Hello,

We look after small server rooms and need a 6 kVA online UPS with its own battery pack, for a 19-inch rack or upright on the floor. The servers must see no gap when the mains fails. We expect to take 3,000 a year.

Output is 6,000 W at 230 V, single phase, with full load on mains from 200 to 253 V. Our electricians wire it permanently to a 40 A circuit with three-core 10 mm² cable, 16 mm over the sheath. We need at least 4 minutes at full load to shut down cleanly. Some sites will add battery packs later, and all report over Ethernet.

The racks follow EIA-310, with a 450 mm opening and 6U free. Depth, from front face to rearmost part without cables, may be 950 mm. Ears, rails and floor stands will be made to your drawings. The display must read upright in a rack or on the floor; changing it over may take a screwdriver, but no hand force above 25 N.

We send two people. Nothing they lift may weigh over 35 kg. They must be able to change batteries from the front, and replace the electronics, while the servers keep running on mains. A 12 mm finger must reach no moving blade and nothing above 60 V, also during this work. Cables at the rear get pulled and leaned on, so allow 100 N downward there.

Rooms reach 30 °C. Air must go front to rear, leaving at most 20 K warmer. Safety is to IEC 62040-1.

We aim to pay EUR 1,400 each, batteries included. The manufacturer is a general equipment builder with machining, plastics, casting, sheet metal, welding, finishing and electronics assembly, and the usual catalogue and contract suppliers.

Regards,
Purchasing, server room services

---

**What the ratings ask**

Six kilowatts at 230 V is 26 A out. I allow 623 W of loss, so at 200 V the input is 6,623 / 200 = 33 A. A charger giving 1.4 A at 273 V adds 2 A, which leaves room under the 40 A breaker.

The battery voltage decides the wiring. At 48 V the battery would give 6,623 / 48 = 138 A. Twenty ordinary 12 V, 7 Ah blocks in series make 240 V and 28 A, which the same 10 mm² wire carries. They are also a common catalogue size, which the price aim favours. I estimate 4.4 minutes at full load, still to be tested. The cost is a string well above 60 V, which must be covered wherever a hand can go.

**A hundred kilos in liftable pieces**

The whole comes to 102 kg. Twenty blocks at 2.6 kg are 52 kg, so one battery drawer is over the limit. Two drawers of ten weigh about 29 kg each with their steel. Four drawers of five would be lighter, but four lanes across the case are only 107 mm wide and take one row of blocks. Five blocks end to end are 755 mm; with a 38 mm bezel and 160 mm of switchgear behind, that makes 953 mm before any plug. Two drawers it is: three rows of three blocks and one block crosswise, which leaves a corner for plug and fuse.

What remains is 102 − 58 = 44 kg, too much for a single 6U case. So I make two 3U cases, electronics above and batteries below, each 433 mm wide and 132.5 mm high with its feet. Separate battery cases also suit sites that add packs, so the lower one gets an extension socket, which feeds the electronics through the same 50 A breaker as the drawers.

Each drawer slides in a steel bay with a ramp, side guides and hold-down lips. A stainless catch stops it after 350 mm. The centre of its batteries then hangs 88 mm ahead of the bay's floor, and its rim pushes up on the lips 162 mm behind that edge: 284 × 88 / 162 = 154 N. Two hat-section bearers take the weight across to the feet, 394 mm apart. With one drawer out, the front bearer sees about 490 N. Spread over the span that is 490 × 394 / 8 = 24 N·m, or roughly 65 MPa at a section modulus near 380 mm³.

The front handle is a 10 mm steel bar, 198.4 mm between the tray's sides. If it alone takes the 284 N at its middle, the stress is 284 × 198.4 / 4 / 98 = 144 MPa, below the 235 MPa yield of S235. A strap handle serves the rear. Both halves of the plug are finger-safe. The battery tabs stay live at 120 V, though, and a lid that only snaps in would open by hand. So the plastic lid has two tongues in the tray's rear wall, and four M3 screws hold its front edge to a lip on the tray. Only a tool opens it, and on site the drawer is swapped whole.

A retaining plate with four captive M4 screws closes the bays. If the case is tipped on its face, both drawers lean on it with 567 N, or 142 N a screw.

**Servers running while the UPS is in pieces**

A bypass switch inside the electronics case would leave with the case. I put it in a separate box at the rear, with the input breaker and field terminals. The box stands on a bracket on the battery case and joins the electronics through a drawer connector, two 8 mm guide pins and two captive screws. The electronics slide out forwards and the box stays.

The knob must not join mains to a working inverter. A bracket therefore locks it, and the bracket's tongue holds a microswitch pressed. Taking the bracket off first sends the load to the internal bypass, then frees the knob. The switch makes before it breaks.

Inside, a boost stage for each half-wave feeds a bus of ±370 V, above the 358 V peak of 253 V mains. Thyristors lay the battery on those same stages when mains fails, which saves a second converter. The two relays in the bypass path are normally closed, so dead electronics leave the load on mains. The bus capacitors and the filter, charger and control parts aren't in the model yet.

**One display, two postures**

A graphic screen could turn its picture, but costs more than a two-line character LCD, and the key markings would still lie sideways. I turn the whole display: a 75 mm square pod in a square socket. With the right bezel off, a thumb pushes the stem 21 mm from behind. The pod is 18.8 mm deep, so it clears the face by 2.2 mm, turns 90° and springs back. A rib on the stem ends the turn.

The spring is 1.4 mm stainless wire, 32 mm outside, with three active coils: 70,000 × 1.4⁴ / (8 × 30.6³ × 3) = 0.39 N/mm. Its free length is 52 mm and it closes to 12 mm, so the push reaches 16 N.

**Air**

For a 15 K rise I need 623 / (1.2 × 1,005 × 15) = 0.034 m³/s, or 34 l/s. Two 92 mm fans, rated 57 l/s each in free air, stand on a bulkhead behind the front. They feed one chamber, and baffles send the air along four finned heat sinks, so either fan serves all of them.

The hardest sink carries 144 W on battery. Its fins have 9 × 2 × 37 × 180 mm = 0.12 m². At an assumed 25 W/m²K it runs 48 K above the air, so 93 °C in 45 °C air. Its thermal switch opens at 100 °C. That margin is thin: the air speed between the fins must be worked out from the fan curve, then tested.

**How it is made**

At 3,000 a year I don't want press dies for the cases. All sheet metal is 1.2 mm, turret punched and bent where needed, with tapped collars drawn from the sheet. The case pieces are DC01 steel, powder coated with threads and earth points masked; apart from the stainless catches, the sheet parts inside, the gland plate and the interlock bracket are galvanised and need no paint.

The fronts do justify moulds, because both cases share the same left and right bezel, 6,000 of each a year in flame-retardant ABS. The right one has an opening that takes either the display or a blank grille. Two staggered rows of louvres let the mould halves draw straight. Heat sinks are sawn from an aluminium extrusion; films, baffles and lids are cut from polycarbonate on steel-rule dies. Batteries, fans, chokes, relays, connectors and switchgear are bought.

**Order of assembly**

The drawers are filled, wired and lidded first. The battery pan takes bearers, posts, bays, rear panel and cover, then drawers, retaining plate and bezels. In the upper pan go films and cross rib, boards with their sinks, baffles, fans, front frame, rear panel, chokes and relays, then cover and bezels. The cases are stacked, the wired bypass box goes on with its bracket, and the battery cable is plugged in last.

**Check against the brief**

- 6,000 W, 200 to 253 V, 40 A circuit: 35 A at worst by calculation; full load to be tested. The input breaker's 250 V rating refers to the nominal supply, here 230 V, and allows for the usual 10% above it: 230 × 1.1 = 253 V.
- No gap when the mains fails: not shown; the bus capacitors and the 12 V supply's feed on battery must be worked out, then tested.
- Field cables: met for 16 mm cable with 10 mm² cores; M25 glands take 9 to 17 mm and the terminals 16 mm².
- Four minutes: estimated 4.4, to be tested.
- More packs: met by the extension socket, though charging takes longer with each pack.
- Ethernet: met, by a network card in a rear slot.
- Rack: met, 433 mm wide in 450 mm and 265 mm high in 266.7 mm. Threads for ears and rails are in the sides.
- Depth: met, 820 mm to the bypass knob, under 950 mm.
- Display: met by calculation, 16 N plus friction against 25 N; the bezel's two captive screws are undone first.
- 35 kg: met for the drawers at 29 kg. I estimate the electronics case at 24 kg, to be weighed, which leaves 20 kg for the bypass box and the battery case. That case must be lifted without its drawers.
- Batteries from the front: met in a rack, after six captive screws. Upright, the drawers bear on the bays' side guides, whose bending must be worked out and tested. There is no battery backup while a drawer is out.
- Electronics replaced on mains: met by the box and its switch.
- Finger safety: not met yet. Over an empty bay's 76 mm rear wall a hand reaches the battery breaker's terminals, live at the charger's 273 V; they need a cover. Vents are 4.8 mm square and the fans have guards. To be probed, also with bezels and drawers off.
- 100 N at the rear: at the end of the outer gland, 155 mm out, it puts about 120 N on the nearer upper M4 bracket screw, which is low: 120 / 8.8 mm² = 14 MPa. The sheet's flex is to be worked out and tested.
- Air: front to rear, in part out through the bypass box's side vents; 15 K by calculation at 34 l/s, against 20 K; flow to be tested.
- IEC 62040-1: to be tested.
- EUR 1,400: not costed. Standard blocks, shared bezels, stock punching tools and the character LCD serve it.

Two more weak spots stay open. The fans have no flaps, so if one stops, some air returns through it, and a hot sink then sends the load to bypass, which is dead during a mains failure. Each fan needs a flap. The UPS doesn't start from battery alone; the buyer must be asked whether it should.

design.py (build123d, millimetres) builds the pieces and their assembly, and ends with product, the parts list, where each made piece names the folder of its shop programs. Its other words: bodies: what moves as one, the first standing still; joins: how the copies of a body hold; joints: a tree, each at 0 in the pose drawn; after: joints that move first; stops: copies that meet at the end of a range; followers: pushed along until they touch; springs: their two ends; cables: drawn only; order: each copy with the way it comes from, and how far; show: about six seconds of the product at work; limbs: a latch, tab or flap that bends as part of its piece; yearly: how many are made in a year; spec: the ratings, loads, sizes and flows of such a product; turn: leaves its place by turning; tools: tool points with their payload. Part 1 of 3:

FILE: design.py
"""Online UPS, 6 kVA: a 3U power module on a 3U battery module, with a maintenance bypass box at the rear.

Case pieces are drawn about their module's datum: x = 0 in the middle, y = 0 at the bezel's face, z = 0 under the pan.
Front pieces are drawn as they are seen: x to the right, y up, z toward the viewer.
"""
from math import cos, radians, tan

from build123d import *


# Case
WIDTH, HEIGHT, DEPTH = 433, 129.5, 660  # passes the 450 opening of an EIA-310 rack; with its feet within 3U
BEZEL_D, FOOT_H, FOOT_D, LIP, LIP_R = 38, 3, 18, 13, 2
T, BEND_R = 1.2, 1.2  # all sheet
BEND = T + BEND_R
MID, STACK, INNER = HEIGHT / 2, HEIGHT + FOOT_H, WIDTH - 4 * T
PANEL_FLANGE = 16
CLEAR = {3: 3.4, 4: 4.5, 5: 5.5}  # clearance holes
COLLAR = {3: 1.1, 4: 1.3, 5: 1.5}  # height of drawn and tapped collars
FLUSH_HEAD = 5  # undercut head
VENT, VENT_PITCH = 4.8, 6.3
COVER_SCREW_Y, COVER_SCREW_DROP = (182, 371, 565), 7
EAR_Y, EAR_INSET = (55, 105, 333, 383), 20  # M5 for rack ears and rails
FEET = [(x, y) for x in (-197, 197) for y in (85, 600)]  # beside the walls and under the bearers

# Bezels
WALL, SEAM_WALL, DRAFT = 2.4, 1.5, 0.5
SEAM_X, SEAM_GAP = 10.5, 0.2
COLUMN, ROW, ROWS = 27, 7.75, 16
SLAT_H, BACK_SLAT_H, SLAT_D, BOW = 3.2, 2.6, 3, 1.6
SLAT_Z, BACK_SLAT_Z, RIB_Z, RIB, WIDE_RIB = -0.5, -6, -1.7, 1.3, 4.2
LOUVRE_D = SLAT_D - BACK_SLAT_Z
FIELD_X, FIELD_Y, FIELD_BORDER = 205.5, ((ROWS - 1) * ROW + SLAT_H) / 2, 2
PAD_Y, BADGE_X, BADGE_W, BADGE_H, BADGE_T = 2.5 * ROW + SLAT_H / 2, -196.5, 19, 26, 0.5
HOLLOW_L, HOLLOW_W, HOLLOW_D, HOLLOW_Z = 84, 15, 2, -6
WELL_X, WELL_D, WELL_Z = 179, 8.8, -9
RETAINER_Z = -20  # keeps a screw in its well
WELLS = [(WELL_X, -46), (WELL_X, 46)]
LABEL_PAD_X, LABEL_PAD_Y, LABEL, LABEL_W, LABEL_H = WELL_X - COLUMN, -6.5 * ROW - SLAT_H / 2, (180.5, -57.3), 51, 6
HOOK_W, HOOK_L, HOOK_ROOT, HOOK_Y, HOOK_X, BARB = 14, 6, -24, 35, -192.8, 1.2
HOOK_WINDOW, HOOK_LEAN, TONGUE_Y, CATCH_Z, BARB_SLOPE = 6, 0.4, 12, -BEZEL_D - T - 0.05, 1

# Display
POD_X, OPENING_W, OPENING_H, OPENING_D, PLAY = 81.5, 86, 96, 11, 0.25
INSERT_W, INSERT_H, INSERT_RIM = OPENING_W - 2 * PLAY, OPENING_H - 2 * PLAY, 1.4
FRAME_BARB, GRILLE_BARB = 0.8, 0.6  # the grille's rim is the stiffer
POD, POD_D, POD_WALL, BEVEL = 75, 17, 1.8, 3
SOCKET, SOCKET_D = POD + 1.1, POD_D + POD_WALL
WINDOW_W, WINDOW_Y, WINDOW_T, RECESS_R, LOGO_W, LOGO_Y = 68, -2.5, 1, 4, 56, -25.5
LCD_Y, LCD_W, LCD_H, LCD_T, VIEW_W, VIEW_H = 8.5, 66, 25, 6.3, 62, 18
LAMPS, LAMP_D = [(12 * k, 30.5) for k in range(-2, 3)], 4.4
KEY_Y, KEY, POWER_KEY, KEY_TRAVEL = -14.5, 8.4, 11.4, 0.25
KEYS = [(-26.5, KEY_Y)] + [(-7 + 12.2 * k, KEY_Y) for k in range(4)]
POD_BOARD, POD_BOARD_Z, POD_SCREW_PITCH, THIN_BOARD = 70, -9, 62, 1.6
STEM_D, STEM_ROOT, SLEEVE_D, SLEEVE_L, POD_PULL, STOP_W, STOP_R = 20, 20.6, 28, 12, 21, 3, 12.1
SPRING_D, SPRING_WIRE, SPRING_L, SPRING_FREE = 32, 1.4, SLEEVE_L + POD_PULL, 52

# Columns of slats, by their middles
LEFT_COLUMNS, MIDDLE_COLUMNS = [(k + 0.5) * COLUMN - FIELD_X for k in range(8)], [-COLUMN, 0, COLUMN]
RIGHT_COLUMNS = [SEAM_X + 1 + COLUMN / 2] + [POD_X + x for x in MIDDLE_COLUMNS] + [WELL_X + k * COLUMN for k in (-1.5, -0.5, 0.5)]
MIDDLE_RIBS, WIDE_RIBS = [-COLUMN / 2, COLUMN / 2], [s * (OPENING_W / 2 - 0.8) for s in (-1, 1)]

# Battery module, inside
BLOCK_W, BLOCK_L, BLOCK_H, TAB_X, TAB_Y, TAB_Z = 65, 151, 94, 22, -60, 98
TRAY_W, TRAY_L, TRAY_H, TRAY_Y = 3 * BLOCK_W + 2 * T + 3.4, 3 * BLOCK_L + BLOCK_W + 2 * T + 4.6, 111, 79  # takes blocks that are 1 over size
TRAY_MID, HORN_Y, HORN_Z, TOE_IN, TOE_L, RIM_Z, RIM_SLOPE = TRAY_Y + TRAY_L / 2, BEZEL_D + T + 0.4, 12, 15, 20, 107, 16
HANDLE_D, HANDLE_L, HANDLE_Y, HANDLE_Z, STRAP_PITCH, STRAP_Z = 10, TRAY_W - 2 * T, 50, 45, 150, 92
TOE_Y, TIE_W, TIE_L, TIE_GAP, TIE_SCREW_Y = TRAY_L / 2 - 3, 24, 17, 0.1, 12  # tabs tie the rear wall, and so the strap, to the sides
LID_Z, LID_T, LID_TAB, LID_TAB_Y = 104, 1, 20, (-190, 0, 190)
LID_TONGUE_X, LID_SEAT, LID_SCREW_X = (-40, 40), 12, (-84, -28, 28, 84)  # tongues in the rear wall, screws on a lip at the front
BAY_W, BAY_Y, BAY_H, BAY_STOP = TRAY_W + 2 * T + 1.6, 72, TRAY_H + 2 * T + 1, 76
RAMP, RAMP_L, BAY_LIP, BAY_LIP_Y = 20, 35, 8, 175
LEAF_W, LEAF_Z, LEAF_ROOT, LEAF_SCREW_Y, FLARE, FLARE_Y, FLARE_L, FLARE_W = 20, 98, 190, (195, 215), 25, 36, 16, 14  # the cartridge's catch
TOOTH_Y, TOOTH_L, TOOTH_H, TOOTH_RAMP, CATCH_SWING, OUT_STOP = 96, 12, 6, 8, 2.4, 350
BEARER_Y, BEARER_W, BEARER_H, BEARER_FOOT, PLATE_FLANGE, PLATE_Z = (95, 575), 30, 12, 15, 25, 10
POST_W, POST_D, POST_H, THUMB_X, THUMB_Y, BLIND_THREAD = 10, 15, 80, INNER / 2 - 5.8, 22, 7
FERRULE_D, FERRULE_H = 6.4, 9  # of a captive panel screw
PLUG_X, PLUG_Z, FUSE_AT, FUSE_PITCH = 77, 40, (209, 52), 40  # in the tray's free corner

# Power module, inside
FAN, FAN_T, FAN_HOLES, FAN_BORE, FAN_HUB, FAN_Z, GUARD_WIRE = 92, 38, 82.5, 88, 40, 56, 1.6  # standard 92 mm fan seat
BULKHEAD_Y, LANE, STANDOFF_H, THICK_BOARD = 110, 106, 10, 2
SINK_L, SINK_W, SINK_H, SINK_BASE, SINK_X, SINK_Y = 180, 45, 77, 8, 46, -39
FIN, FIN_PITCH, FINS, FOOT_X, FOOT_Y, FOOT_THREAD, PAD_T = 2, 8.4, 9, 7.5, 45, 11.5, 0.25
DEVICE_Y, DEVICE_Z, LEG_X, LEG_PITCH = (-67.5, -22.5, 0, 22.5, 67.5), 21, 2.4, 5.45  # TO-247
BAFFLE_Y, BAFFLE_T, BAFFLE_Z, NOTCH_X, NOTCH_W, NOTCH_H = SINK_Y + SINK_L / 2, 1, 60, 72, 30, 22
CHOKE_D, CHOKE_H, RELAY_PITCH, ROW_Y, RECTIFIER_FUSE_AT = 80, 41, 62, 450, (-144, 514)
CROSS_RIB_Y, CROSS_RIB_W, CROSS_RIB_H = 409.5, 14, 28
WASHER = {3: (6.2, 3.1, 0.8), 4: (7.6, 4.1, 0.9), 5: (9.2, 5.1, 1.2)}  # DIN 127 B, pressed flat
CHOKE_X, RELAY_X = (165, 80, -165), (18, -20, -58, -96)  # boost +, boost -, output; input, backfeed, bypass, inverter
POWER_BOARD, POWER_BOARD_Y = (200, 270), 259
POWER_HOLES = [(s * x, y) for s in (-1, 1) for x, y in ((62, -129), (36, 58), (47, 128), (93, 128))]
FILTER_BOARD, FILTER_AT = (72, 130), ((172, 558), (95, 558))
CHARGER_BOARD, CHARGER_AT = (126, 164), (-9, 574)
CONTROL_BOARD, CONTROL_AT = (128, 120), (-144, DEPTH - T - 1 - 60)
USB_X, SERIAL_X, SIGNAL_X = 40, 7, -33  # ports on the control board's rear edge
CARD_AT, CARD_PITCH, CARD_W, CARD_H, CARD_NOSE, CAGE_D, CAGE_H = (-163, 107), 78, 58, 26, 20, 75, 32
DC_AT, AC_AT, DC_W, AC_W, JACK_PITCH = (-55, 108), (100, 54), 30, 66, 66  # width of the plugs' noses

# Bypass box
BOX_X, BOX_W, BOX_D, BOX_FRONT, BOX_EAR = 100, 198, 128, 96, 15
SWITCH_AT, SWITCH_HOLES, KNOB_D, GRIP_W, GUARD_W, GUARD_D = (48, 82), 48, 36, 10, 44, 16
BOX_EAR_X, BOX_TAB, BOX_TAB_Z = (BOX_W + BOX_EAR - 1) / 2, 18, (22, 122)  # tabs tie the rear wall to the cover
BOX_VENTS, SIDE_VENTS_AT = [(BOX_X, z, 28, 4) for z in (29, 81, 112)], (718, 73)  # the rectifier's air leaves through the box
SHELF_D, SHELF_PITCH, SHELF_Y, BRACKET_Z, PIN_D, PIN_L, PIN_PITCH = 110, 160, 748, (16, 113), 8, 26, 110
LOCK_Z, TONGUE_Z, TONGUE_W, TONGUE_L = 31, 15, 12, 12
LEVER_L, LEVER_HINGE, LEVER_TILT, LEVER_SWING = 50, (11.5, 8.2, 5.15), 1.7, 5.2  # V3 microswitch, pressed 5.2 of its 6.8 degrees
BREAKER_AT, BREAKER_PITCH, STRIP_AT, STRIP_Z = (137, 92), 52, (134, 722), 26
HATCH_AT, HATCH_W, HATCH_H, HATCH_LAP, GLAND_PITCH = (134, 33), 96, 46, 10, 44
BATTERY_BREAKER_AT, BATTERY_GLAND_AT, EXTENSION_AT = (-140, 75), (-55, 95), (-55, 40)

POWER_WIRE, LINK_WIRE, LIGHT_WIRE, CORD = 6, 4.5, 2.5, 17  # over the insulation: 10 mm2, 8 mm2 thin-walled, 1 mm2, three cores of 10 mm2

# Terminals and headers on the boards, about each board's middle
RECTIFIER = {"L": (0, 68), "BAT+": (0, 86), "BAT-": (0, 104), "N": (0, 122), "RP": (-56, 68), "RN": (56, 68), "SP": (-24, 122), "SN": (24, 122),
             "BUS+": (-70, 122), "BUS-": (70, 122), "BYP": (42, 100)}
INVERTER = {"PWM": (0, 66), "N": (0, 122), "INV": (24, 122), "BYP": (-56, 66), "LOAD": (56, 66), "BUS+": (-72, -44), "BUS-": (72, -44)}
LINKS, SENSOR = [(-92, 60), (92, 60)], (-42, 96)  # a ribbon's two headers and the current sensor, on both
SENSOR_PINS, SENSOR_Z = [(2.54 * (k - 1.5), 0) for k in range(4)], 15
FILTER = {"L1": (-16, 52), "N1": (16, 52), "L2": (-16, -52), "N2": (16, -52)}
CHARGER = {"bus": (0, -75), "BAT+": (52, 18), "BAT-": (-52, 18), "MAINS": (-53, 36), "link": (0, 13), "supply": (57, 36)}
CONTROL = {"rectifier": (-38, -52), "inverter": (0, -52), "charger": (38, -52), "display": (-58, 14), "fan 1": (-58, -6), "fan 2": (-58, -22),
           "relays": (58, -32), "interlock": (58, -12), "supply": (56, 15), "card": (-46, 32)}
RECTIFIER_DEVICES, INVERTER_DEVICES = ("IGBT", "IGBT", "Diode", "Diode", "Battery thyristor"), ("IGBT", "Diode", None, "IGBT", "Thyristor")  # along each sink

UP, DOWN, LEFT, RIGHT, FRONT, BACK = (0, 0, 1), (0, 0, -1), (-1, 0, 0), (1, 0, 0), (0, -1, 0), (0, 1, 0)
STANDING = (Align.CENTER, Align.CENTER, Align.MIN)
CUT = Mode.SUBTRACT


# Places

def facing(way, points):
    """Places whose z points the given way; x runs across, or along the side walls."""
    return [Plane(p, x_dir=BACK if way[0] else RIGHT, z_dir=way).location for p in points]


def on_sides(half, points, x=0):
    return facing(LEFT, [(x - half, y, z) for y, z in points]) + facing(RIGHT, [(x + half, y, z) for y, z in points])


def at_rear(x, z, y=DEPTH):
    return facing(BACK, [(x, y, z)])[0]


def deeper(places, by=T):
    return [p * Pos(0, 0, -by) for p in places]


def pair(place, pitch):
    return [place * Pos(s * pitch / 2, 0) for s in (-1, 1)]


def square(place, pitch):
    return [place * p for p in GridLocations(pitch, pitch, 2, 2).local_locations]


def corners(size, inset=5):
    return [(s * (size[0] / 2 - inset), t * (size[1] / 2 - inset)) for s in (-1, 1) for t in (-1, 1)]


def on_floor(points, z=T):
    return [Pos(x, y, z) for x, y in points]


FACE = Pos(0, 0, MID) * Rot(90, 0, 0)  # front pieces in their module
DISPLAY = FACE * Pos(POD_X, 0)
COVER_SCREWS = on_sides(WIDTH / 2, [(y, HEIGHT - COVER_SCREW_DROP) for y in COVER_SCREW_Y])
EAR_HOLES = on_sides(INNER / 2 + T, [(y, z) for y in EAR_Y for z in (EAR_INSET, HEIGHT - EAR_INSET)])
TOP_SCREWS = facing(UP, [(x, DEPTH - 10, HEIGHT) for x in (-200, 0, 200)])  # they take the pull of the bypass box
BOTTOM_SCREWS = facing(DOWN, [(x, DEPTH - 10, 0) for x in (-120, 120)])
FRAME_SCREWS = on_sides(INNER / 2 + T, [(BEZEL_D + 9, MID + z) for z in (-30, 30)])
BEZEL_SEATS = [FACE * Pos(x, y, -BEZEL_D) for x, y in WELLS]
THUMB_SCREWS = [FACE * Pos(x, y, -BEZEL_D) for x in (-THUMB_X, THUMB_X) for y in (-THUMB_Y, THUMB_Y)]
BEARERS = on_floor([(0, y) for y in BEARER_Y])
BEARER_SCREWS = facing(DOWN, [(x, s * (BEARER_W / 2 + 7), -T) for x in (-120, 120) for s in (-1, 1)])
BAYS = [Pos(s * BAY_W / 2, 0, T + BEARER_H) for s in (-1, 1)]
BAY_SCREW_X = (-50, 50)
BAY_SCREWS = on_floor([(x, y) for x in BAY_SCREW_X for y in BEARER_Y])
BAY_SOCKET = at_rear(PLUG_X, PLUG_Z + T, TRAY_Y + TRAY_L + T) * Rot(0, 180, 90) * Pos(0, 0, T)
LEAF_SCREWS = {s: facing((-s, 0, 0), [(s * (BAY_W / 2 - T), y, LEAF_Z) for y in LEAF_SCREW_Y]) for s in (-1, 1)}
TRAY = Pos(0, TRAY_MID, T)  # in its bay
TRAY_PLUG = at_rear(PLUG_X, PLUG_Z, TRAY_L / 2) * Rot(0, 0, 90)
HANDLE, STRAP = Pos(0, HANDLE_Y - TRAY_MID, HANDLE_Z), at_rear(0, STRAP_Z, TRAY_L / 2)
HANDLE_ENDS = on_sides(HANDLE_L / 2, [(0, 0)])
HANDLE_SCREWS = [HANDLE * p for p in deeper(HANDLE_ENDS, -T)] + pair(STRAP * Rot(180, 0, 0) * Pos(0, 0, T), STRAP_PITCH)
TIE_SCREWS = [Pos(s * TRAY_W / 2, TOE_Y, STRAP_Z) * Rot(0, 0, s * TOE_IN) * facing((s, 0, 0), [(0, TIE_SCREW_Y, 0)])[0] for s in (-1, 1)]
LID_SCREWS = on_floor([(x, T - TRAY_L / 2 - LID_SEAT + 5) for x in LID_SCREW_X], LID_Z + LID_T)
FUSE = on_sides(TRAY_W / 2, [FUSE_AT])[1] * Rot(0, 0, 90)
BLOCK_Y = -(3 * BLOCK_L + BLOCK_W) / 2
BLOCKS = [Pos((col - 1) * BLOCK_W, BLOCK_Y + (row + 0.5) * BLOCK_L, T) for row in range(3) for col in range(3)]
BLOCKS += [Pos(BLOCK_L / 2 - 1.5 * BLOCK_W, -BLOCK_Y - BLOCK_W / 2, T) * Rot(0, 0, 90)]
POSTS = [Pos(0, 0, MID), Pos(0, 0, MID) * Rot(0, 180, 0)]
POST_SEATS = {m: [Pos(0, 0, -MID) * p for p in deeper(screws[2:])] for m, screws in ((3, FRAME_SCREWS), (4, THUMB_SCREWS))}
FANS = facing(FRONT, [(s * LANE, BULKHEAD_Y - T, FAN_Z) for s in (1, -1)])
BULKHEAD_SCREWS = on_floor([(x, BULKHEAD_Y - 10) for x in (-185, 0, 185)], 2 * T)
CROSS_RIB_SCREWS = facing(DOWN, [(x, CROSS_RIB_Y - 8.5, 0) for x in (-195, -65, 65, 195)])
GROMMET = facing(FRONT, [(0, BULKHEAD_Y - T, 105)])[0]
POWER_BOARDS = on_floor([(LANE, POWER_BOARD_Y), (-LANE, POWER_BOARD_Y)], STANDOFF_H)  # rectifier, inverter
FILTERS = on_floor(FILTER_AT, STANDOFF_H)  # input, output
CHARGER_PLACE, CONTROL_PLACE = on_floor([CHARGER_AT, CONTROL_AT], STANDOFF_H)
CONTROL_HOLES, CHARGER_HOLES = ([(x, min(y, last)) for x, y in corners(size)] for size, last in ((CONTROL_BOARD, 34), (CHARGER_BOARD, 65)))  # clear of the rear panel's flange
CHARGER_HOLES += [(x, -7) for x, _ in CHARGER_HOLES[::2]]  # beside its terminals
SERIAL_HOLES = [(SERIAL_X + s * 12.5, CONTROL_BOARD[1] / 2 - 5) for s in (-1, 1)]  # DE-9
BOARDS = [*[(p, POWER_HOLES, THICK_BOARD) for p in POWER_BOARDS], *[(p, corners(FILTER_BOARD), THIN_BOARD) for p in FILTERS],
          (CHARGER_PLACE, CHARGER_HOLES, THIN_BOARD), (CONTROL_PLACE, CONTROL_HOLES, THIN_BOARD)]
BOARD_SCREWS = [p * Pos(x, y, t) for p, holes, t in BOARDS for x, y in holes]
STANDOFFS = on_floor([(p.position.X, p.position.Y) for p in BOARD_SCREWS], 0)
SINKS = [Pos(0, SINK_Y, THICK_BOARD) * Rot(0, 0, a) * Pos(-SINK_X, 0) for a in (0, 180)]  # on their board
SINK_FEET = facing(DOWN, [(FOOT_X, y, 0) for y in (-FOOT_Y, FOOT_Y)])
DEVICES = [[Pos(0, SINK_Y + y, THICK_BOARD) * Rot(0, 0, a) * Pos(-SINK_X - PAD_T, 0) for y in DEVICE_Y] for a in (0, 180)]
DEVICE_SCREW = facing(LEFT, [(-5, 0, DEVICE_Z)])[0]
THERMAL_SEAT = facing(LEFT, [(0, 0, DEVICE_Z + 4 * FIN_PITCH)])[0]
SINK_SEATS = facing(LEFT, [(0, y, DEVICE_Z) for y in DEVICE_Y]) + [THERMAL_SEAT]
SINK_ENDS = [p for way in (FRONT, BACK) for p in facing(way, [(SINK_BASE / 2, way[1] * SINK_L / 2, BAFFLE_Z)])]
BAFFLE_SCREWS = pair(at_rear(0, THICK_BOARD + BAFFLE_Z, BAFFLE_Y + BAFFLE_T), 2 * SINK_X - SINK_BASE)  # on their board
SENSORS = [board * Pos(*SENSOR, THICK_BOARD) for board in POWER_BOARDS]
CHOKES, RELAYS = on_floor([(x, ROW_Y) for x in CHOKE_X]), [p * Rot(0, 0, 90) for p in on_floor([(x, ROW_Y) for x in RELAY_X])]
RELAY_SEATS = [p for relay in RELAYS for p in pair(relay, RELAY_PITCH)]
RECTIFIER_FUSE = facing(DOWN, [(*RECTIFIER_FUSE_AT, 0)])[0]
POWER_EARTH, BATTERY_EARTH, BOX_EARTH, TRAY_EARTH = on_floor([(150, 634), (-90, 620), (150, 692), (82, 232)], 0)
POWER_PANEL_EARTH, BATTERY_PANEL_EARTH = facing(FRONT, [(185, DEPTH, 54), (-110, DEPTH, 25)])
CARD, DC_SOCKET, AC_SOCKET, EXTENSION = (at_rear(*p) for p in (CARD_AT, DC_AT, AC_AT, EXTENSION_AT))
CARD_SOCKET, CAGE_SCREWS = CARD * Pos(0, 0, -CAGE_D), pair(CARD * Pos(0, -10), CARD_PITCH)
BOX_BACK = DEPTH + BOX_D
BOX_PLUG = AC_SOCKET * Rot(180, 0, 0)
BOX_SCREWS, GUIDE_PINS = pair(AC_SOCKET * Pos(0, 0, T), 2 * BOX_EAR_X), pair(BOX_PLUG, PIN_PITCH)
BRACKET_SCREWS = [p for z in BRACKET_Z for p in pair(at_rear(BOX_X, z, DEPTH + T), 2 * BOX_EAR_X)]
SHELF_SCREWS = pair(facing(DOWN, [(BOX_X, SHELF_Y, -T)])[0], SHELF_PITCH)  # about the power module
BOX_COVER_SCREWS = on_sides(BOX_W / 2, [(DEPTH + 24, 11), (BOX_BACK - 24, 11), (BOX_BACK - 11, BOX_TAB_Z[0] + 10), (BOX_BACK - 11, BOX_TAB_Z[1] - 10)], BOX_X)
SWITCH, BREAKER, BATTERY_BREAKER = at_rear(*SWITCH_AT, BOX_BACK), at_rear(*BREAKER_AT, BOX_BACK), at_rear(*BATTERY_BREAKER_AT)
HATCH = at_rear(*HATCH_AT, BOX_BACK + T)

HATCH_SCREWS, BOX_GLANDS, BATTERY_GLAND = pair(HATCH, HATCH_W + HATCH_LAP), pair(HATCH, GLAND_PITCH), at_rear(*BATTERY_GLAND_AT)
LOCK_SCREW = at_rear(SWITCH_AT[0], LOCK_Z, BOX_BACK + T)
MICROSWITCH = Pos(SWITCH_AT[0] + LEVER_L - LEVER_HINGE[0], BOX_BACK - TONGUE_L - 10.6, STANDOFF_H)

MICROSWITCH_HOLES = [(-11.1, -5.15), (11.1, 5.15)]
STRIP, STRIP_PITCH = Pos(*STRIP_AT, T), 110


# Features that many pieces share; each works on the part that is being built

def block(x, y, z, mode=Mode.ADD):
    """A box between limits; a single number is a size about 0."""
    spans = [sorted(s) if isinstance(s, tuple) else (-s / 2, s / 2) for s in (x, y, z)]
    with Locations(tuple((a + b) / 2 for a, b in spans)):
        Box(*(b - a for a, b in spans), mode=mode)


def rod(d, z0, z1, mode=Mode.ADD):
    with Locations((0, 0, min(z0, z1))):
        Cylinder(d / 2, abs(z1 - z0), align=STANDING, mode=mode)


def outline(x, y, r=0):
    """A rectangle between limits, as a sketch."""
    (x0, x1), (y0, y1) = (s if isinstance(s, tuple) else (-s / 2, s / 2) for s in (x, y))
    with BuildSketch() as shape:
        with Locations(((x0 + x1) / 2, (y0 + y1) / 2)):
            RectangleRounded(x1 - x0, y1 - y0, r) if r else Rectangle(x1 - x0, y1 - y0)
    return shape.sketch


def circle(d, at=(0, 0)):
    with BuildSketch() as shape:
        with Locations(at):
            Circle(d / 2)
    return shape.sketch


def draw(sketch, z0, z1, taper=DRAFT, mode=Mode.ADD):
    """A drafted prism, which is true to the sketch at z0 and narrows toward z1."""
    with BuildPart() as solid:
        extrude(Pos(0, 0, z0) * sketch, z1 - z0, dir=UP)
        if taper:
            draft(solid.faces().filter_by(Plane.XY, reverse=True), Plane((0, 0, z0), z_dir=UP if z1 > z0 else DOWN), taper)
    add(solid.part, mode=mode)


def prism(points, plane, width, mode=Mode.ADD):
    with BuildSketch(plane) as section:
        with BuildLine():
            Polyline(*points, close=True)
        make_face()
    extrude(section.sketch, width / 2, both=True, mode=mode)


def setback(angle):
    """How far before its outer corner a bend begins."""
    return BEND * tan(radians(angle / 2))


def flange(corner, out, up, length, height, angle=90):
    """A bend and its leg, from the middle of the outer corner: the sheet arrives along out, and turns toward up."""
    leg = Vector(height - setback(angle), 0).rotate(Axis.Z, angle)
    with BuildSketch(Plane(corner, x_dir=out, z_dir=Vector(out).cross(Vector(up)))) as section:
        with BuildLine():
            outer, inner = (CenterArc((-setback(angle), BEND), r, -90, angle) for r in (BEND, BEND_R))
            Polyline(outer @ 1, outer @ 1 + leg, inner @ 1 + leg, inner @ 1)
            Line(outer @ 0, inner @ 0)
        make_face()
    extrude(section.sketch, length / 2, both=True)


def holes(places, d, depth=T):
    with Locations(*places):
        rod(d, -depth, 0, CUT)


def windows(places, w, h):
    with Locations(*places):
        block(w, h, (-T, 0), CUT)


def countersinks(places):
    with Locations(*places):
        CounterSinkHole(CLEAR[3] / 2, FLUSH_HEAD / 2, T, counter_sink_angle=90)


def collars(places, m):
    """Tapped collars, drawn out on the side away from the screw's head."""
    with Locations(*places):
        rod(m + T, -T - COLLAR[m], -T)
        rod(m, -T - COLLAR[m], 0, CUT)


def vents(y, fields):
    """Fields of square holes (x, z of the middle, columns, rows) in an upright panel whose front lies at y."""
    with Locations(*[Pos(x, y + T / 2, z) * Rot(90, 0, 0) * p for x, z, *count in fields for p in GridLocations(VENT_PITCH, VENT_PITCH, *count).local_locations]):
        Box(VENT, VENT, 2 * T, mode=CUT)


def plug_screws(place, w):
    return pair(place, w + 16)


def connector_seat(place, w):
    windows([place], w + 4, 18)
    countersinks(plug_screws(place, w))


def breaker_seat(place):
    windows([place], 30, 30)
    countersinks(pair(place, BREAKER_PITCH))


def bezel_seats():
    collars(BEZEL_SEATS, 4)
    hooks = [(HOOK_X + 1.9, 0), (SEAM_X - 2, -HOOK_Y), (SEAM_X - 2, HOOK_Y)]
    windows([FACE * Pos(x, y, -BEZEL_D) for x, y in hooks], 4, HOOK_W + 0.6)
    windows([FACE * Pos(SEAM_X + s * (SEAM_GAP + SEAM_WALL) / 2, s * TONGUE_Y, -BEZEL_D) for s in (-1, 1)], SEAM_WALL + 0.4, HOOK_W + 0.6)


# Sheet metal

def pan():
    with BuildPart() as part:
        block(INNER - 2 * BEND_R, (BEZEL_D, DEPTH), (0, T))
        for side in (LEFT, RIGHT):
            flange((side[0] * (INNER / 2 + T), (BEZEL_D + DEPTH) / 2, 0), side, UP, DEPTH - BEZEL_D, HEIGHT - BEND - 0.3)
        for z, mode in ((-FOOT_H, Mode.ADD), (T - FOOT_H, CUT)):  # embossed feet
            with Locations(*on_floor(FEET, z)):
                Cone(FOOT_D / 2, FOOT_D / 2 + FOOT_H, FOOT_H, align=STANDING, mode=mode)
        collars(deeper(COVER_SCREWS), 3)
        collars(EAR_HOLES, 5)
        countersinks(BOTTOM_SCREWS + FRAME_SCREWS)
    return part.part


def make_power_pan():
    with BuildPart() as part:
        add(pan())
        countersinks(CROSS_RIB_SCREWS + pair(RECTIFIER_FUSE, FUSE_PITCH))
        collars(deeper(BULKHEAD_SCREWS), 3)
        collars(RELAY_SEATS, 4)
        collars(CHOKES, 5)
        holes(deeper(STANDOFFS, -T), 4.2)
        holes(deeper([POWER_EARTH], -T), 5)
    return part.part


def make_battery_pan():
    with BuildPart() as part:
        add(pan())
        countersinks([bearer * p for bearer in BEARERS for p in BEARER_SCREWS])
        holes(deeper([BATTERY_EARTH], -T), 5)
    return part.part


def make_cover():
    with BuildPart() as part:
        block(WIDTH - 2 * BEND, (BEZEL_D, DEPTH), (HEIGHT - T, HEIGHT))
        for side in (LEFT, RIGHT):
            flange((side[0] * WIDTH / 2, (BEZEL_D + DEPTH) / 2, HEIGHT), side, DOWN, DEPTH - BEZEL_D, LIP)
        fillet(part.edges().filter_by(Axis.X).group_by(Axis.Z)[0], LIP_R)
        countersinks(COVER_SCREWS + TOP_SCREWS)
    return part.part


def panel(y, inward, sides, width=INNER):
    """An upright panel that fills the case, with flanges at top and bottom and, as long as sides, at its ends."""
    with BuildPart() as part:
        block(width - 2 * BEND, (y, y + inward[1] * T), (T + BEND, HEIGHT - T - BEND))
        for way, z in ((DOWN, T), (UP, HEIGHT - T)):
            flange((0, y, z), way, inward, width - 2 * BEND - 2, PANEL_FLANGE)
        for side in (LEFT, RIGHT):
            flange((side[0] * width / 2, y, MID), side, inward, sides, PANEL_FLANGE)
    return part.part


def make_front_frame():
    with BuildPart() as part:
        add(panel(BEZEL_D, BACK, 78))  # the side flanges pass between the ears' collars
        collars(deeper(FRAME_SCREWS), 3)
        bezel_seats()
        holes([DISPLAY * Pos(0, 0, -BEZEL_D)], 42)
        vents(BEZEL_D, [(-91, MID, 28, 16), (39, MID, 6, 16), (POD_X, MID + 38, 6, 4), (POD_X, MID - 38, 6, 4), (137, MID, 10, 16), (189, MID, 6, 12)])
    return part.part


def make_retaining_plate():  # its lower flange passes over the bays' ramps, so it goes in one way up only
    sheet, top, tab = (BEZEL_D, BEZEL_D + T), HEIGHT - T - 0.6, T + BEARER_H + LEAF_Z + LEAF_W / 2
    with BuildPart() as part:
        block(INNER - 0.6, sheet, (PLATE_Z + BEND, top - BEND))
        flange((0, BEZEL_D, top), UP, BACK, INNER - 2 * BEND, PLATE_FLANGE)
        flange((0, BEZEL_D, PLATE_Z), DOWN, BACK, INNER - 2 * BEND, PANEL_FLANGE)
        for s in (-1, 1):  # for the catches' tabs
            block((s * (BAY_W - 1.5), s * INNER / 2), sheet, (tab - FLARE_W - 1.5, tab + 1.5), CUT)
        holes(THUMB_SCREWS, FERRULE_D)
        bezel_seats()
        vents(BEZEL_D, [(x, MID + 5, 16, 8) for x in (-100, 100)])
    return part.part


def rear_panel():
    with BuildPart() as part:
        add(panel(DEPTH, FRONT, HEIGHT - 2 * T - 2 * BEND - 2, INNER - 1))  # leaves room for the powder
        collars(deeper(TOP_SCREWS + BOTTOM_SCREWS), 3)
    return part.part


def make_power_rear_panel():
    with BuildPart() as part:
        add(rear_panel())
        connector_seat(AC_SOCKET, AC_W)
        connector_seat(DC_SOCKET, DC_W)
        collars(pair(DC_SOCKET, JACK_PITCH), 3)
        collars(deeper(BOX_SCREWS), 4)
        holes(pair(AC_SOCKET, PIN_PITCH), PIN_D + 0.6)
        holes(deeper([POWER_PANEL_EARTH], -T), 5)
        windows([CARD], CARD_W + 2, CARD_H + 2)
        holes(pair(CARD, CARD_PITCH), CLEAR[3])
        countersinks(CAGE_SCREWS)
        for x, w, h in ((USB_X, 14, 13), (SERIAL_X, 33, 14), (SIGNAL_X, 27, 13.5)):  # USB type B, DE-9, 3.81 mm terminal plug
            windows([at_rear(CONTROL_AT[0] + x, STANDOFF_H + THIN_BOARD + h / 2 - 0.8)], w, h)
        vents(DEPTH - T, [(-110, 58, 30, 8), (-47, 19, 10, 4), *BOX_VENTS])
    return part.part


def make_card_cage():  # guides the network card into its socket
    (x, z), width = CARD_AT, CARD_W + 2 * T + 1.6
    floor, front, back = z - CARD_H / 2 - 0.4 - T, DEPTH - CAGE_D - T, DEPTH - T - BEND
    with BuildPart() as part:
        block((x - width / 2 + BEND, x + width / 2 - BEND), (front + BEND, back), (floor, floor + T))
        flange((x, front, floor), FRONT, UP, width - 2 * BEND - 2, CAGE_H)
        for side in (LEFT, RIGHT):
            flange((x + side[0] * width / 2, (front + BEND + 1 + back) / 2, floor), side, UP, back - front - BEND - 1, CAGE_H)
            flange((x + side[0] * (width / 2 - T), DEPTH - T, floor + CAGE_H / 2 + 3), BACK, side, CAGE_H - 6, PANEL_FLANGE)
        collars(deeper(CAGE_SCREWS + pair(CARD, CARD_PITCH)), 3)
        connector_seat(CARD_SOCKET, CARD_NOSE)
    return part.part


def make_battery_rear_panel():
    with BuildPart() as part:
        add(rear_panel())
        connector_seat(EXTENSION, DC_W)
        collars(pair(EXTENSION, JACK_PITCH), 3)
        breaker_seat(BATTERY_BREAKER)
        collars(deeper(BRACKET_SCREWS), 4)
        holes([BATTERY_GLAND], 25.4)
        holes(deeper([BATTERY_PANEL_EARTH], -T), 5)
        vents(DEPTH - T, [(140, 88, 16, 8)])
    return part.part


def make_bulkhead():
    with BuildPart() as part:
        block(INNER - 2 * BEND, (BULKHEAD_Y - T, BULKHEAD_Y), (T + BEND, HEIGHT - T - BEND - 0.4))
        flange((0, BULKHEAD_Y, T), DOWN, FRONT, INNER - 2 * BEND, PANEL_FLANGE)
        flange((0, BULKHEAD_Y - T, HEIGHT - T - 0.4), UP, BACK, INNER - 2 * BEND, PANEL_FLANGE - 6)
        countersinks(BULKHEAD_SCREWS)
        holes(FANS, FAN_BORE)
        holes([p for fan in FANS for p in square(fan, FAN_HOLES)], 5.2)
        holes([GROMMET], 20)
    return part.part


def make_cross_rib():  # stiffens the floor between the heat sinks and the chokes
    with BuildPart() as part:
        block(INNER - 2 * BEND, (CROSS_RIB_Y - T, CROSS_RIB_Y), (T + BEND, T + CROSS_RIB_H))
        flange((0, CROSS_RIB_Y, T), DOWN, FRONT, INNER - 2 * BEND, CROSS_RIB_W)
        collars(deeper(CROSS_RIB_SCREWS), 3)
    return part.part


def make_post():
    with BuildPart() as part:
        block((INNER / 2 - POST_W, INNER / 2), (BEZEL_D + T, BEZEL_D + T + POST_D), POST_H)
        for m, seats in POST_SEATS.items():
            holes(seats, m, BLIND_THREAD)
    return part.part


def make_bearer():  # a hat section that carries the cartridges across to the feet or rails
    length = INNER - 2 * BEND
    with BuildPart() as part:
        block(length, BEARER_W - 2 * BEND, (BEARER_H - T, BEARER_H))
        for side in (FRONT, BACK):
            flange((0, side[1] * BEARER_W / 2, BEARER_H), side, DOWN, length, BEARER_H - BEND)
            flange((0, side[1] * (BEARER_W / 2 - T), 0), DOWN, side, length, BEARER_FOOT)
        collars(deeper(BEARER_SCREWS) + on_floor([(bay.position.X + x, 0) for bay in BAYS for x in BAY_SCREW_X], BEARER_H), 3)
    return part.part


def make_bay():  # a ramp leads the cartridge in, two lips keep it from tipping, and the rear wall stops it
    end = TRAY_Y + TRAY_L + T
    first, last = BAY_Y + 1.5, end - BEND - 1
    with BuildPart() as part:
        block(BAY_W - 2 * BEND, (BAY_Y + setback(RAMP), end - BEND), (0, T))
        flange((0, BAY_Y, T), FRONT, DOWN, BAY_W - 2 * BEND - 12, RAMP_L, RAMP)
        flange((0, end, 0), BACK, UP, BAY_W - 2 * BEND - 14, BAY_STOP)
        for side in (LEFT, RIGHT):
            flange((side[0] * BAY_W / 2, (first + last) / 2, 0), side, UP, last - first, BAY_H - BEND)
            flange((side[0] * BAY_W / 2, (BAY_LIP_Y + last) / 2, BAY_H), UP, -Vector(side), last - BAY_LIP_Y, BAY_LIP)
        block(BAY_W, (BAY_Y, TOOTH_Y + 2), (RIM_Z, BAY_H), CUT)  # for the catch's tooth
        countersinks(BAY_SCREWS + LEAF_SCREWS[-1] + LEAF_SCREWS[1])
        connector_seat(BAY_SOCKET, DC_W)
    return part.part


def make_catch(s):  # a leaf on the bay's outer wall; its tooth meets a step in the cartridge's rim, until a thumb pushes the tab aside
    inner, outer, top = s * BAY_W / 2, s * (BAY_W / 2 + T), LEAF_Z + LEAF_W / 2
    tip, ramp = outer - s * TOOTH_H, TOOTH_Y - TOOTH_L
    with BuildPart() as part:
        block((inner, outer), (FLARE_Y + setback(FLARE), LEAF_SCREW_Y[1] + 8), (top - LEAF_W, top))
        block((inner, outer), (0, EAR_Y[0]), (0, top - FLARE_W), CUT)  # passes over the post
        block((inner, outer), (EAR_Y[0] - 8, EAR_Y[0] + 8), (0, top - 8), CUT)  # and over the rack ear's screw
        flange((inner, FLARE_Y, top - FLARE_W / 2), FRONT, (s, 0, 0), FLARE_W, FLARE_L, FLARE)
        flange((outer, TOOTH_Y - TOOTH_L / 2, top + BEND), UP, (-s, 0, 0), TOOTH_L, TOOTH_H)
        prism([(outer - s * BEND, ramp), (tip, ramp), (tip, ramp + TOOTH_RAMP)], Plane.XY.offset(top), 4 * BEND, CUT)
        collars(deeper(LEAF_SCREWS[s]), 3)
    return part.part

def make_tray():  # its sides run on as horns, which hold the handle and bear on the retaining plate, and toe in at the rear
    across, last, rear = TRAY_W - 2 * BEND, TOE_Y - setback(TOE_IN), TRAY_L / 2 - T
    tie = TRAY_W / 2 - (rear - TOE_Y) * tan(radians(TOE_IN)) - (T + TIE_GAP) / cos(radians(TOE_IN))  # the tabs lie along the toes
    with BuildPart() as part:
        block(across, TRAY_L - 2 * BEND, (0, T))
        for side in (LEFT, RIGHT):
            x = side[0] * TRAY_W / 2
            flange((x, 0, 0), side, UP, 2 * last, TRAY_H)
            block((x, x - side[0] * T), (HORN_Y - TRAY_MID, -last), (HORN_Z, TRAY_H))
            flange((x, TOE_Y, (HORN_Z + LID_Z) / 2), BACK, -Vector(side), LID_Z - HORN_Z, TOE_L, TOE_IN)
            flange((side[0] * tie, rear, STRAP_Z), side, BACK, TIE_W, TIE_L, 90 + TOE_IN)
        for end, width, top in ((FRONT, across - 2, LID_Z - BEND), (BACK, 2 * (tie - setback(90 + TOE_IN)), LID_Z + 2)):
            flange((0, end[1] * TRAY_L / 2, 0), end, UP, width, top)
        flange((0, -rear, LID_Z), UP, FRONT, across - 2, LID_SEAT)  # takes the lid's screws
        block(2 * (LID_TONGUE_X[1] + LID_TAB), (rear, rear + T), (LID_Z, TRAY_H))  # holds the lid's tongues down
        prism([(last, LID_Z), (last, TRAY_H), (last - RIM_SLOPE, TRAY_H)], Plane.YZ, TRAY_W, CUT)  # leads under the bay's lips
        block(TRAY_W, (-TRAY_L, TOOTH_Y + OUT_STOP - TRAY_MID), (RIM_Z, TRAY_H), CUT)  # its step meets the catch on the way out
        countersinks(HANDLE_SCREWS + TIE_SCREWS + pair(FUSE, FUSE_PITCH))
        collars(deeper(TIE_SCREWS, T + TIE_GAP), 3)
        collars(deeper(LID_SCREWS, LID_T), 3)
        holes(deeper([TRAY_EARTH], -T), 5)
        windows(on_sides(TRAY_W / 2, [(y, LID_Z + LID_T / 2 + 0.2) for y in LID_TAB_Y]), LID_TAB + 1, LID_T + 0.4)
        windows(facing(BACK, [(x, TRAY_L / 2, LID_Z + LID_T / 2 + 0.2) for x in LID_TONGUE_X]), LID_TAB + 1, LID_T + 0.4)
        connector_seat(TRAY_PLUG, DC_W)
    return part.part


def make_handle():
    with BuildPart() as part:
        Cylinder(HANDLE_D / 2, HANDLE_L, rotation=(0, 90, 0))
        holes(HANDLE_ENDS, 3, BLIND_THREAD)
    return part.part

def make_bypass_box():
    across = BOX_W - 2 * T - 2 * BEND
    with BuildPart() as part:
        with Locations((BOX_X, 0, 0)):
            block(across, (DEPTH + BEND, BOX_BACK - BEND), (0, T))
            block(BOX_W + 2 * BOX_EAR, (DEPTH, DEPTH + T), (AC_AT[1] - BOX_TAB, AC_AT[1] + BOX_TAB))
            block(across, (BOX_BACK - T, BOX_BACK), BOX_TAB_Z)
        flange((BOX_X, DEPTH, 0), FRONT, UP, across - 2, BOX_FRONT)
        flange((BOX_X, BOX_BACK, 0), BACK, UP, across - 2, HEIGHT - T)
        for side in (LEFT, RIGHT):
            x = BOX_X + side[0] * (BOX_W / 2 - T)
            flange((x, DEPTH + BOX_D / 2, 0), side, UP, BOX_D - 2 * BEND - 2, BOX_TAB)
            flange((x, BOX_BACK, sum(BOX_TAB_Z) / 2), side, FRONT, BOX_TAB_Z[1] - BOX_TAB_Z[0], BOX_TAB)
        holes(BOX_SCREWS, FERRULE_D)
        collars(deeper(BOX_COVER_SCREWS + HATCH_SCREWS), 3)
        collars(pair(STRIP, STRIP_PITCH) + GUIDE_PINS + deeper(SHELF_SCREWS + [LOCK_SCREW]), 4)
        vents(DEPTH, BOX_VENTS[:2])
        connector_seat(BOX_PLUG, AC_W)
        breaker_seat(BREAKER)
        countersinks(square(SWITCH, SWITCH_HOLES))
        holes([SWITCH], KNOB_D + 2)
        windows(deeper([HATCH]), HATCH_W, HATCH_H)
        windows([at_rear(SWITCH_AT[0], TONGUE_Z + T, BOX_BACK)], TONGUE_W + 1, BEND + 0.8)  # takes the tongue's bend too
        holes([MICROSWITCH * Pos(x, y, T - STANDOFF_H) for x, y in MICROSWITCH_HOLES], 4.2)
        holes(deeper([BOX_EARTH], -T), 5)
    return part.part


def make_box_cover():
    with BuildPart() as part:
        block((BOX_X - BOX_W / 2 + BEND, BOX_X + BOX_W / 2 - BEND), (DEPTH + BEND, BOX_BACK), (HEIGHT - T, HEIGHT))
        for side in (LEFT, RIGHT):
            flange((BOX_X + side[0] * BOX_W / 2, (DEPTH + BEND + BOX_BACK) / 2, HEIGHT), side, DOWN, BOX_D - BEND, HEIGHT - 1)
        flange((BOX_X, DEPTH, HEIGHT), FRONT, DOWN, BOX_W - 2 * BEND - 2, HEIGHT - BOX_FRONT - 0.5)
        countersinks(BOX_COVER_SCREWS)
        vents(DEPTH, BOX_VENTS[2:])
        windows([side * p for side in on_sides(BOX_W / 2, [SIDE_VENTS_AT], BOX_X) for p in GridLocations(VENT_PITCH, VENT_PITCH, 16, 16).local_locations], VENT, VENT)
    return part.part


def make_gland_plate():  # comes off from the rear aisle, and opens the way to the field terminals
    with BuildPart() as part:
        with Locations(HATCH):
            block(HATCH_W + 2 * HATCH_LAP, HATCH_H + 12, (-T, 0))
        holes(BOX_GLANDS, 25.4)
        countersinks(HATCH_SCREWS)
    return part.part


def make_box_bracket():  # a shelf on the battery module, which carries the box while the power module is out
    back, low = DEPTH + SHELF_D, BRACKET_Z[0] - 10
    with BuildPart() as part:
        block((BOX_X - BOX_W / 2 + BEND, BOX_X + BOX_W / 2 - BEND), (DEPTH + BEND, back), (STACK - T, STACK))
        for side in (LEFT, RIGHT):
            flange((BOX_X + side[0] * BOX_W / 2, (DEPTH + BEND + back) / 2, STACK), side, DOWN, SHELF_D - BEND, STACK - low)
            flange((BOX_X + side[0] * (BOX_W / 2 - T), DEPTH, sum(BRACKET_Z) / 2), FRONT, side, sum(BRACKET_Z) - 2 * low, BOX_EAR + T)
        prism([(DEPTH + 20, low), (back, low), (back, STACK - 20)], Plane.YZ.offset(BOX_X), BOX_W, CUT)
        windows(BRACKET_SCREWS, CLEAR[4], 8)  # slots, for a rack's pitch or a stack's
        holes([Pos(0, 0, STACK) * p for p in SHELF_SCREWS], CLEAR[5])
        holes(pair(Pos(*STRIP_AT, STACK), STRIP_PITCH), 7)  # for the box's collars
    return part.part


def make_interlock_bracket():  # its slot locks the knob and its tongue holds the microswitch in
    step = LOCK_Z + 14
    with BuildPart() as part:
        block(GUARD_W, (0, T), (TONGUE_Z + BEND, step - BEND))
        flange((0, T, TONGUE_Z), DOWN, FRONT, TONGUE_W, TONGUE_L + T)
        flange((0, 0, step), UP, BACK, GUARD_W, GUARD_D - BEND)
        flange((0, GUARD_D, step - T), BACK, UP, GUARD_W, SWITCH_AT[1] + KNOB_D / 2 + 8 - step)
        holes([at_rear(0, LOCK_Z, T)], FERRULE_D)
        windows([at_rear(0, SWITCH_AT[1], GUARD_D)], GRIP_W + 1.5, KNOB_D + 1)
    return part.part


# Bezels

def slat_section(crest):
    with BuildSketch() as section:
        with BuildLine():
            ThreePointArc((-COLUMN / 2, crest - BOW), (0, crest), (COLUMN / 2, crest - BOW))
            Polyline((COLUMN / 2, crest - BOW), (COLUMN / 2, crest - SLAT_D), (-COLUMN / 2, crest - SLAT_D), (-COLUMN / 2, crest - BOW))
        make_face()
    return section.sketch


def web(sketch, back=-LOUVRE_D):
    """A rib between the slats. Both halves of the mould form it, so it is drafted both ways."""
    draw(sketch, BACK_SLAT_Z, RIB_Z)
    draw(sketch, BACK_SLAT_Z, back)


def louvres(field, columns, ribs, rib_length=HEIGHT - WALL):
    """Bowed slats that fill the field, and a second row behind their gaps, on upright ribs."""
    with BuildPart() as part:
        for rows, height, crest in ((ROWS, SLAT_H, SLAT_Z), (ROWS - 1, BACK_SLAT_H, BACK_SLAT_Z)):
            with BuildSketch(*[Plane.XZ.offset((k - (rows - 1) / 2) * ROW) for k in range(rows)]):
                with Locations(*[(x, 0) for x in columns]):
                    add(slat_section(crest))
            extrude(amount=height / 2, both=True)
        extrude(field, -LOUVRE_D, dir=UP, mode=Mode.INTERSECT)
        with BuildPart(mode=Mode.PRIVATE) as rib:
            web(outline(RIB, rib_length))
        with Locations(*[(x, 0) for x in ribs]):
            add(rib.part)
    return part.part


def finger(section, x, y, side, width=HOOK_W):
    """A drafted hook, tongue or gusset that stands back from the front; its section's x points to the given side."""
    heights = [z for _, z in section]
    with BuildPart() as part:
        prism(section, Plane((x, y, 0), x_dir=(side, 0, 0), z_dir=(0, -side, 0)), width + 1)
        draw(Pos(x, y) * outline(40, width), max(heights), min(heights), mode=Mode.INTERSECT)
    add(part.part)


def hook(root, thick, barb=BARB, lean=0):
    """Section of a snap hook whose barb catches behind the steel; the slope of its back lets a firm pull free it."""
    tip = -BEZEL_D - HOOK_L
    return [(-lean, root), (0, CATCH_Z), (barb, CATCH_Z - BARB_SLOPE), (barb, CATCH_Z - BARB_SLOPE - 0.4), (-0.3, tip), (0.1 - thick, tip), (-thick - 2 * lean, root)]


def bezel_limits(side):
    """Outer and inner limits in x of the left (-1) or right (1) bezel, at its rim."""
    seam, end = SEAM_X + side * SEAM_GAP / 2, side * WIDTH / 2
    return tuple(sorted((seam, end))), tuple(sorted((seam + side * SEAM_WALL, end - side * WALL)))


def bezel_shell(side, field):
    outer, inner = bezel_limits(side)
    with BuildPart() as part:
        draw(outline(outer, HEIGHT, 1.2), -BEZEL_D, 0)
        fillet(part.faces().sort_by(Axis.Z)[-1].edges(), 0.6)
        draw(outline(inner, HEIGHT - 2 * WALL), -BEZEL_D, -WALL, mode=CUT)
        draw(field, 0, -WALL, 0, CUT)
        finger(hook(-BEZEL_D, SEAM_WALL, 0), SEAM_X + side * SEAM_GAP / 2, side * TONGUE_Y, -side)  # locating tongue
    return part.part


def left_field():
    return outline((-FIELD_X, SEAM_X - FIELD_BORDER), 2 * FIELD_Y) - outline((-FIELD_X, COLUMN - FIELD_X), 2 * PAD_Y)


def right_field():
    return outline((SEAM_X + FIELD_BORDER, FIELD_X), 2 * FIELD_Y) - outline((LABEL_PAD_X, FIELD_X), (-FIELD_Y, LABEL_PAD_Y))


def hollow_outline(grow=0):
    """The finger hollow, seen from the left."""
    with BuildSketch(Plane.YZ) as shape:
        with BuildLine():
            arc = ThreePointArc((-HOLLOW_L / 2, HOLLOW_Z), (0, HOLLOW_Z - HOLLOW_W), (HOLLOW_L / 2, HOLLOW_Z))
            Line(arc @ 1, arc @ 0)
        make_face()
        if grow:
            offset(amount=grow, kind=Kind.INTERSECTION)
            with Locations((0, HOLLOW_Z)):
                Trapezoid(HOLLOW_L + 7 * grow, -HOLLOW_Z - 1, 110, align=(Align.CENTER, Align.MIN))
    return Pos(-WIDTH / 2, 0, 0) * shape.sketch


def hook_window():
    """The room of the mould's blade, which passes the face behind the badge and forms the barb."""
    with BuildPart() as part:
        for z, reach, width in ((0, HOOK_WINDOW, HOOK_W + 5), (CATCH_Z - BARB_SLOPE, HOOK_WINDOW / 2, HOOK_W + 0.6)):
            with BuildSketch(Plane.XY.offset(z)):
                add(outline((HOOK_X - reach, HOOK_X + HOOK_LEAN), width))
        loft()
    return part.part


def make_left_bezel():
    with BuildPart() as part:
        add(bezel_shell(-1, left_field()))
        draw(outline((BADGE_X - BADGE_W / 2 - 0.2, BADGE_X + BADGE_W / 2 + 0.2), BADGE_H + 0.4), 0, -BADGE_T, 0, CUT)
        with BuildPart(mode=Mode.PRIVATE) as bulge:
            extrude(Pos(1, 0, 0) * hollow_outline(2), HOLLOW_D + 2, dir=RIGHT)
            draw(outline((-WIDTH, HOLLOW_D + 2.2 - WIDTH / 2), HEIGHT), -WALL + 2, -BEZEL_D, mode=Mode.INTERSECT)
        add(bulge.part)
        extrude(hollow_outline(), HOLLOW_D, dir=RIGHT, mode=CUT)
        add(hook_window(), mode=CUT)
        finger(hook(-WALL, 2, lean=HOOK_LEAN), HOOK_X, 0, -1, HOOK_W + 0.6)
        for y in (-4.5, 4.5):  # gussets
            finger([(1.5, -WALL), (9, -WALL), (3.2, HOOK_ROOT), (1.5, HOOK_ROOT)], HOOK_X, y, 1, SEAM_WALL)
        for y in (-HOOK_Y, HOOK_Y):  # hooks in the wall, freed by slits
            finger(hook(-BEZEL_D, SEAM_WALL), SEAM_X - SEAM_GAP / 2, y, 1)
            for slit in pair(Pos(SEAM_X, y) * Rot(0, 0, 90), HOOK_W + 3):
                draw(slit * outline(3, 6), -BEZEL_D, HOOK_ROOT, mode=CUT)
        add(louvres(left_field(), LEFT_COLUMNS, [x - COLUMN / 2 for x in LEFT_COLUMNS] + [SEAM_X - FIELD_BORDER]))
    return part.part


def make_right_bezel():
    ribs = [SEAM_X + FIELD_BORDER, *[POD_X + x for x in MIDDLE_RIBS], WELL_X - COLUMN, WELL_X, FIELD_X]
    with BuildPart() as part:
        add(bezel_shell(1, right_field()))
        with Locations(LABEL):
            block(LABEL_W, LABEL_H, (-0.3, 0), CUT)
        add(louvres(right_field(), RIGHT_COLUMNS, ribs))
        for x in WIDE_RIBS:
            web(Pos(POD_X + x, 0) * outline(WIDE_RIB, HEIGHT - WALL))
        web(Pos(POD_X, 0) * outline(OPENING_W + 2 * SEAM_WALL, OPENING_H + 2 * SEAM_WALL), -OPENING_D)
        draw(Pos(POD_X, 0) * outline(OPENING_W, OPENING_H), -OPENING_D, 0, -DRAFT, CUT)
        for s in (-1, 1):  # ledges for the insert
            block((POD_X - 30, POD_X + 30), (s * (OPENING_H / 2 - 2.5), s * (OPENING_H / 2 + RIB)), (-OPENING_D - 2, -OPENING_D))
        for well in WELLS:
            web(circle(WELL_D + 3.4, well), -BEZEL_D)
            draw(circle(WELL_D, well), 0, WELL_Z, mode=CUT)
            draw(circle(WELL_D - 0.4, well), -BEZEL_D, WELL_Z - WALL, mode=CUT)
        holes(on_floor(WELLS, WELL_Z), CLEAR[4], WALL)
    return part.part


def insert_barbs(barb):
    """Two hooks that click in behind the wall of the bezel's opening."""
    section = [(barb, -OPENING_D), (barb, -OPENING_D - 0.7), (-0.3, -OPENING_D - 4), (0.1 - INSERT_RIM, -OPENING_D - 4), (-INSERT_RIM, -OPENING_D)]
    for side in (-1, 1):
        finger(section, side * INSERT_W / 2, 0, side)


def blank_field(grow=0):
    return outline(2 * WIDE_RIBS[1] - WIDE_RIB + grow, 12 * ROW - BACK_SLAT_H)


def make_blank_grille():
    with BuildPart() as part:
        draw(outline(INSERT_W, INSERT_H), -OPENING_D, RIB_Z)
        draw(outline(2 * WIDE_RIBS[1] - WIDE_RIB, HEIGHT), BACK_SLAT_Z, 0, -DRAFT, CUT)
        draw(blank_field(), BACK_SLAT_Z, -OPENING_D, -DRAFT, CUT)
        insert_barbs(GRILLE_BARB)
        add(louvres(blank_field(0.6), MIDDLE_COLUMNS, MIDDLE_RIBS, INSERT_H - 1))
    return part.part
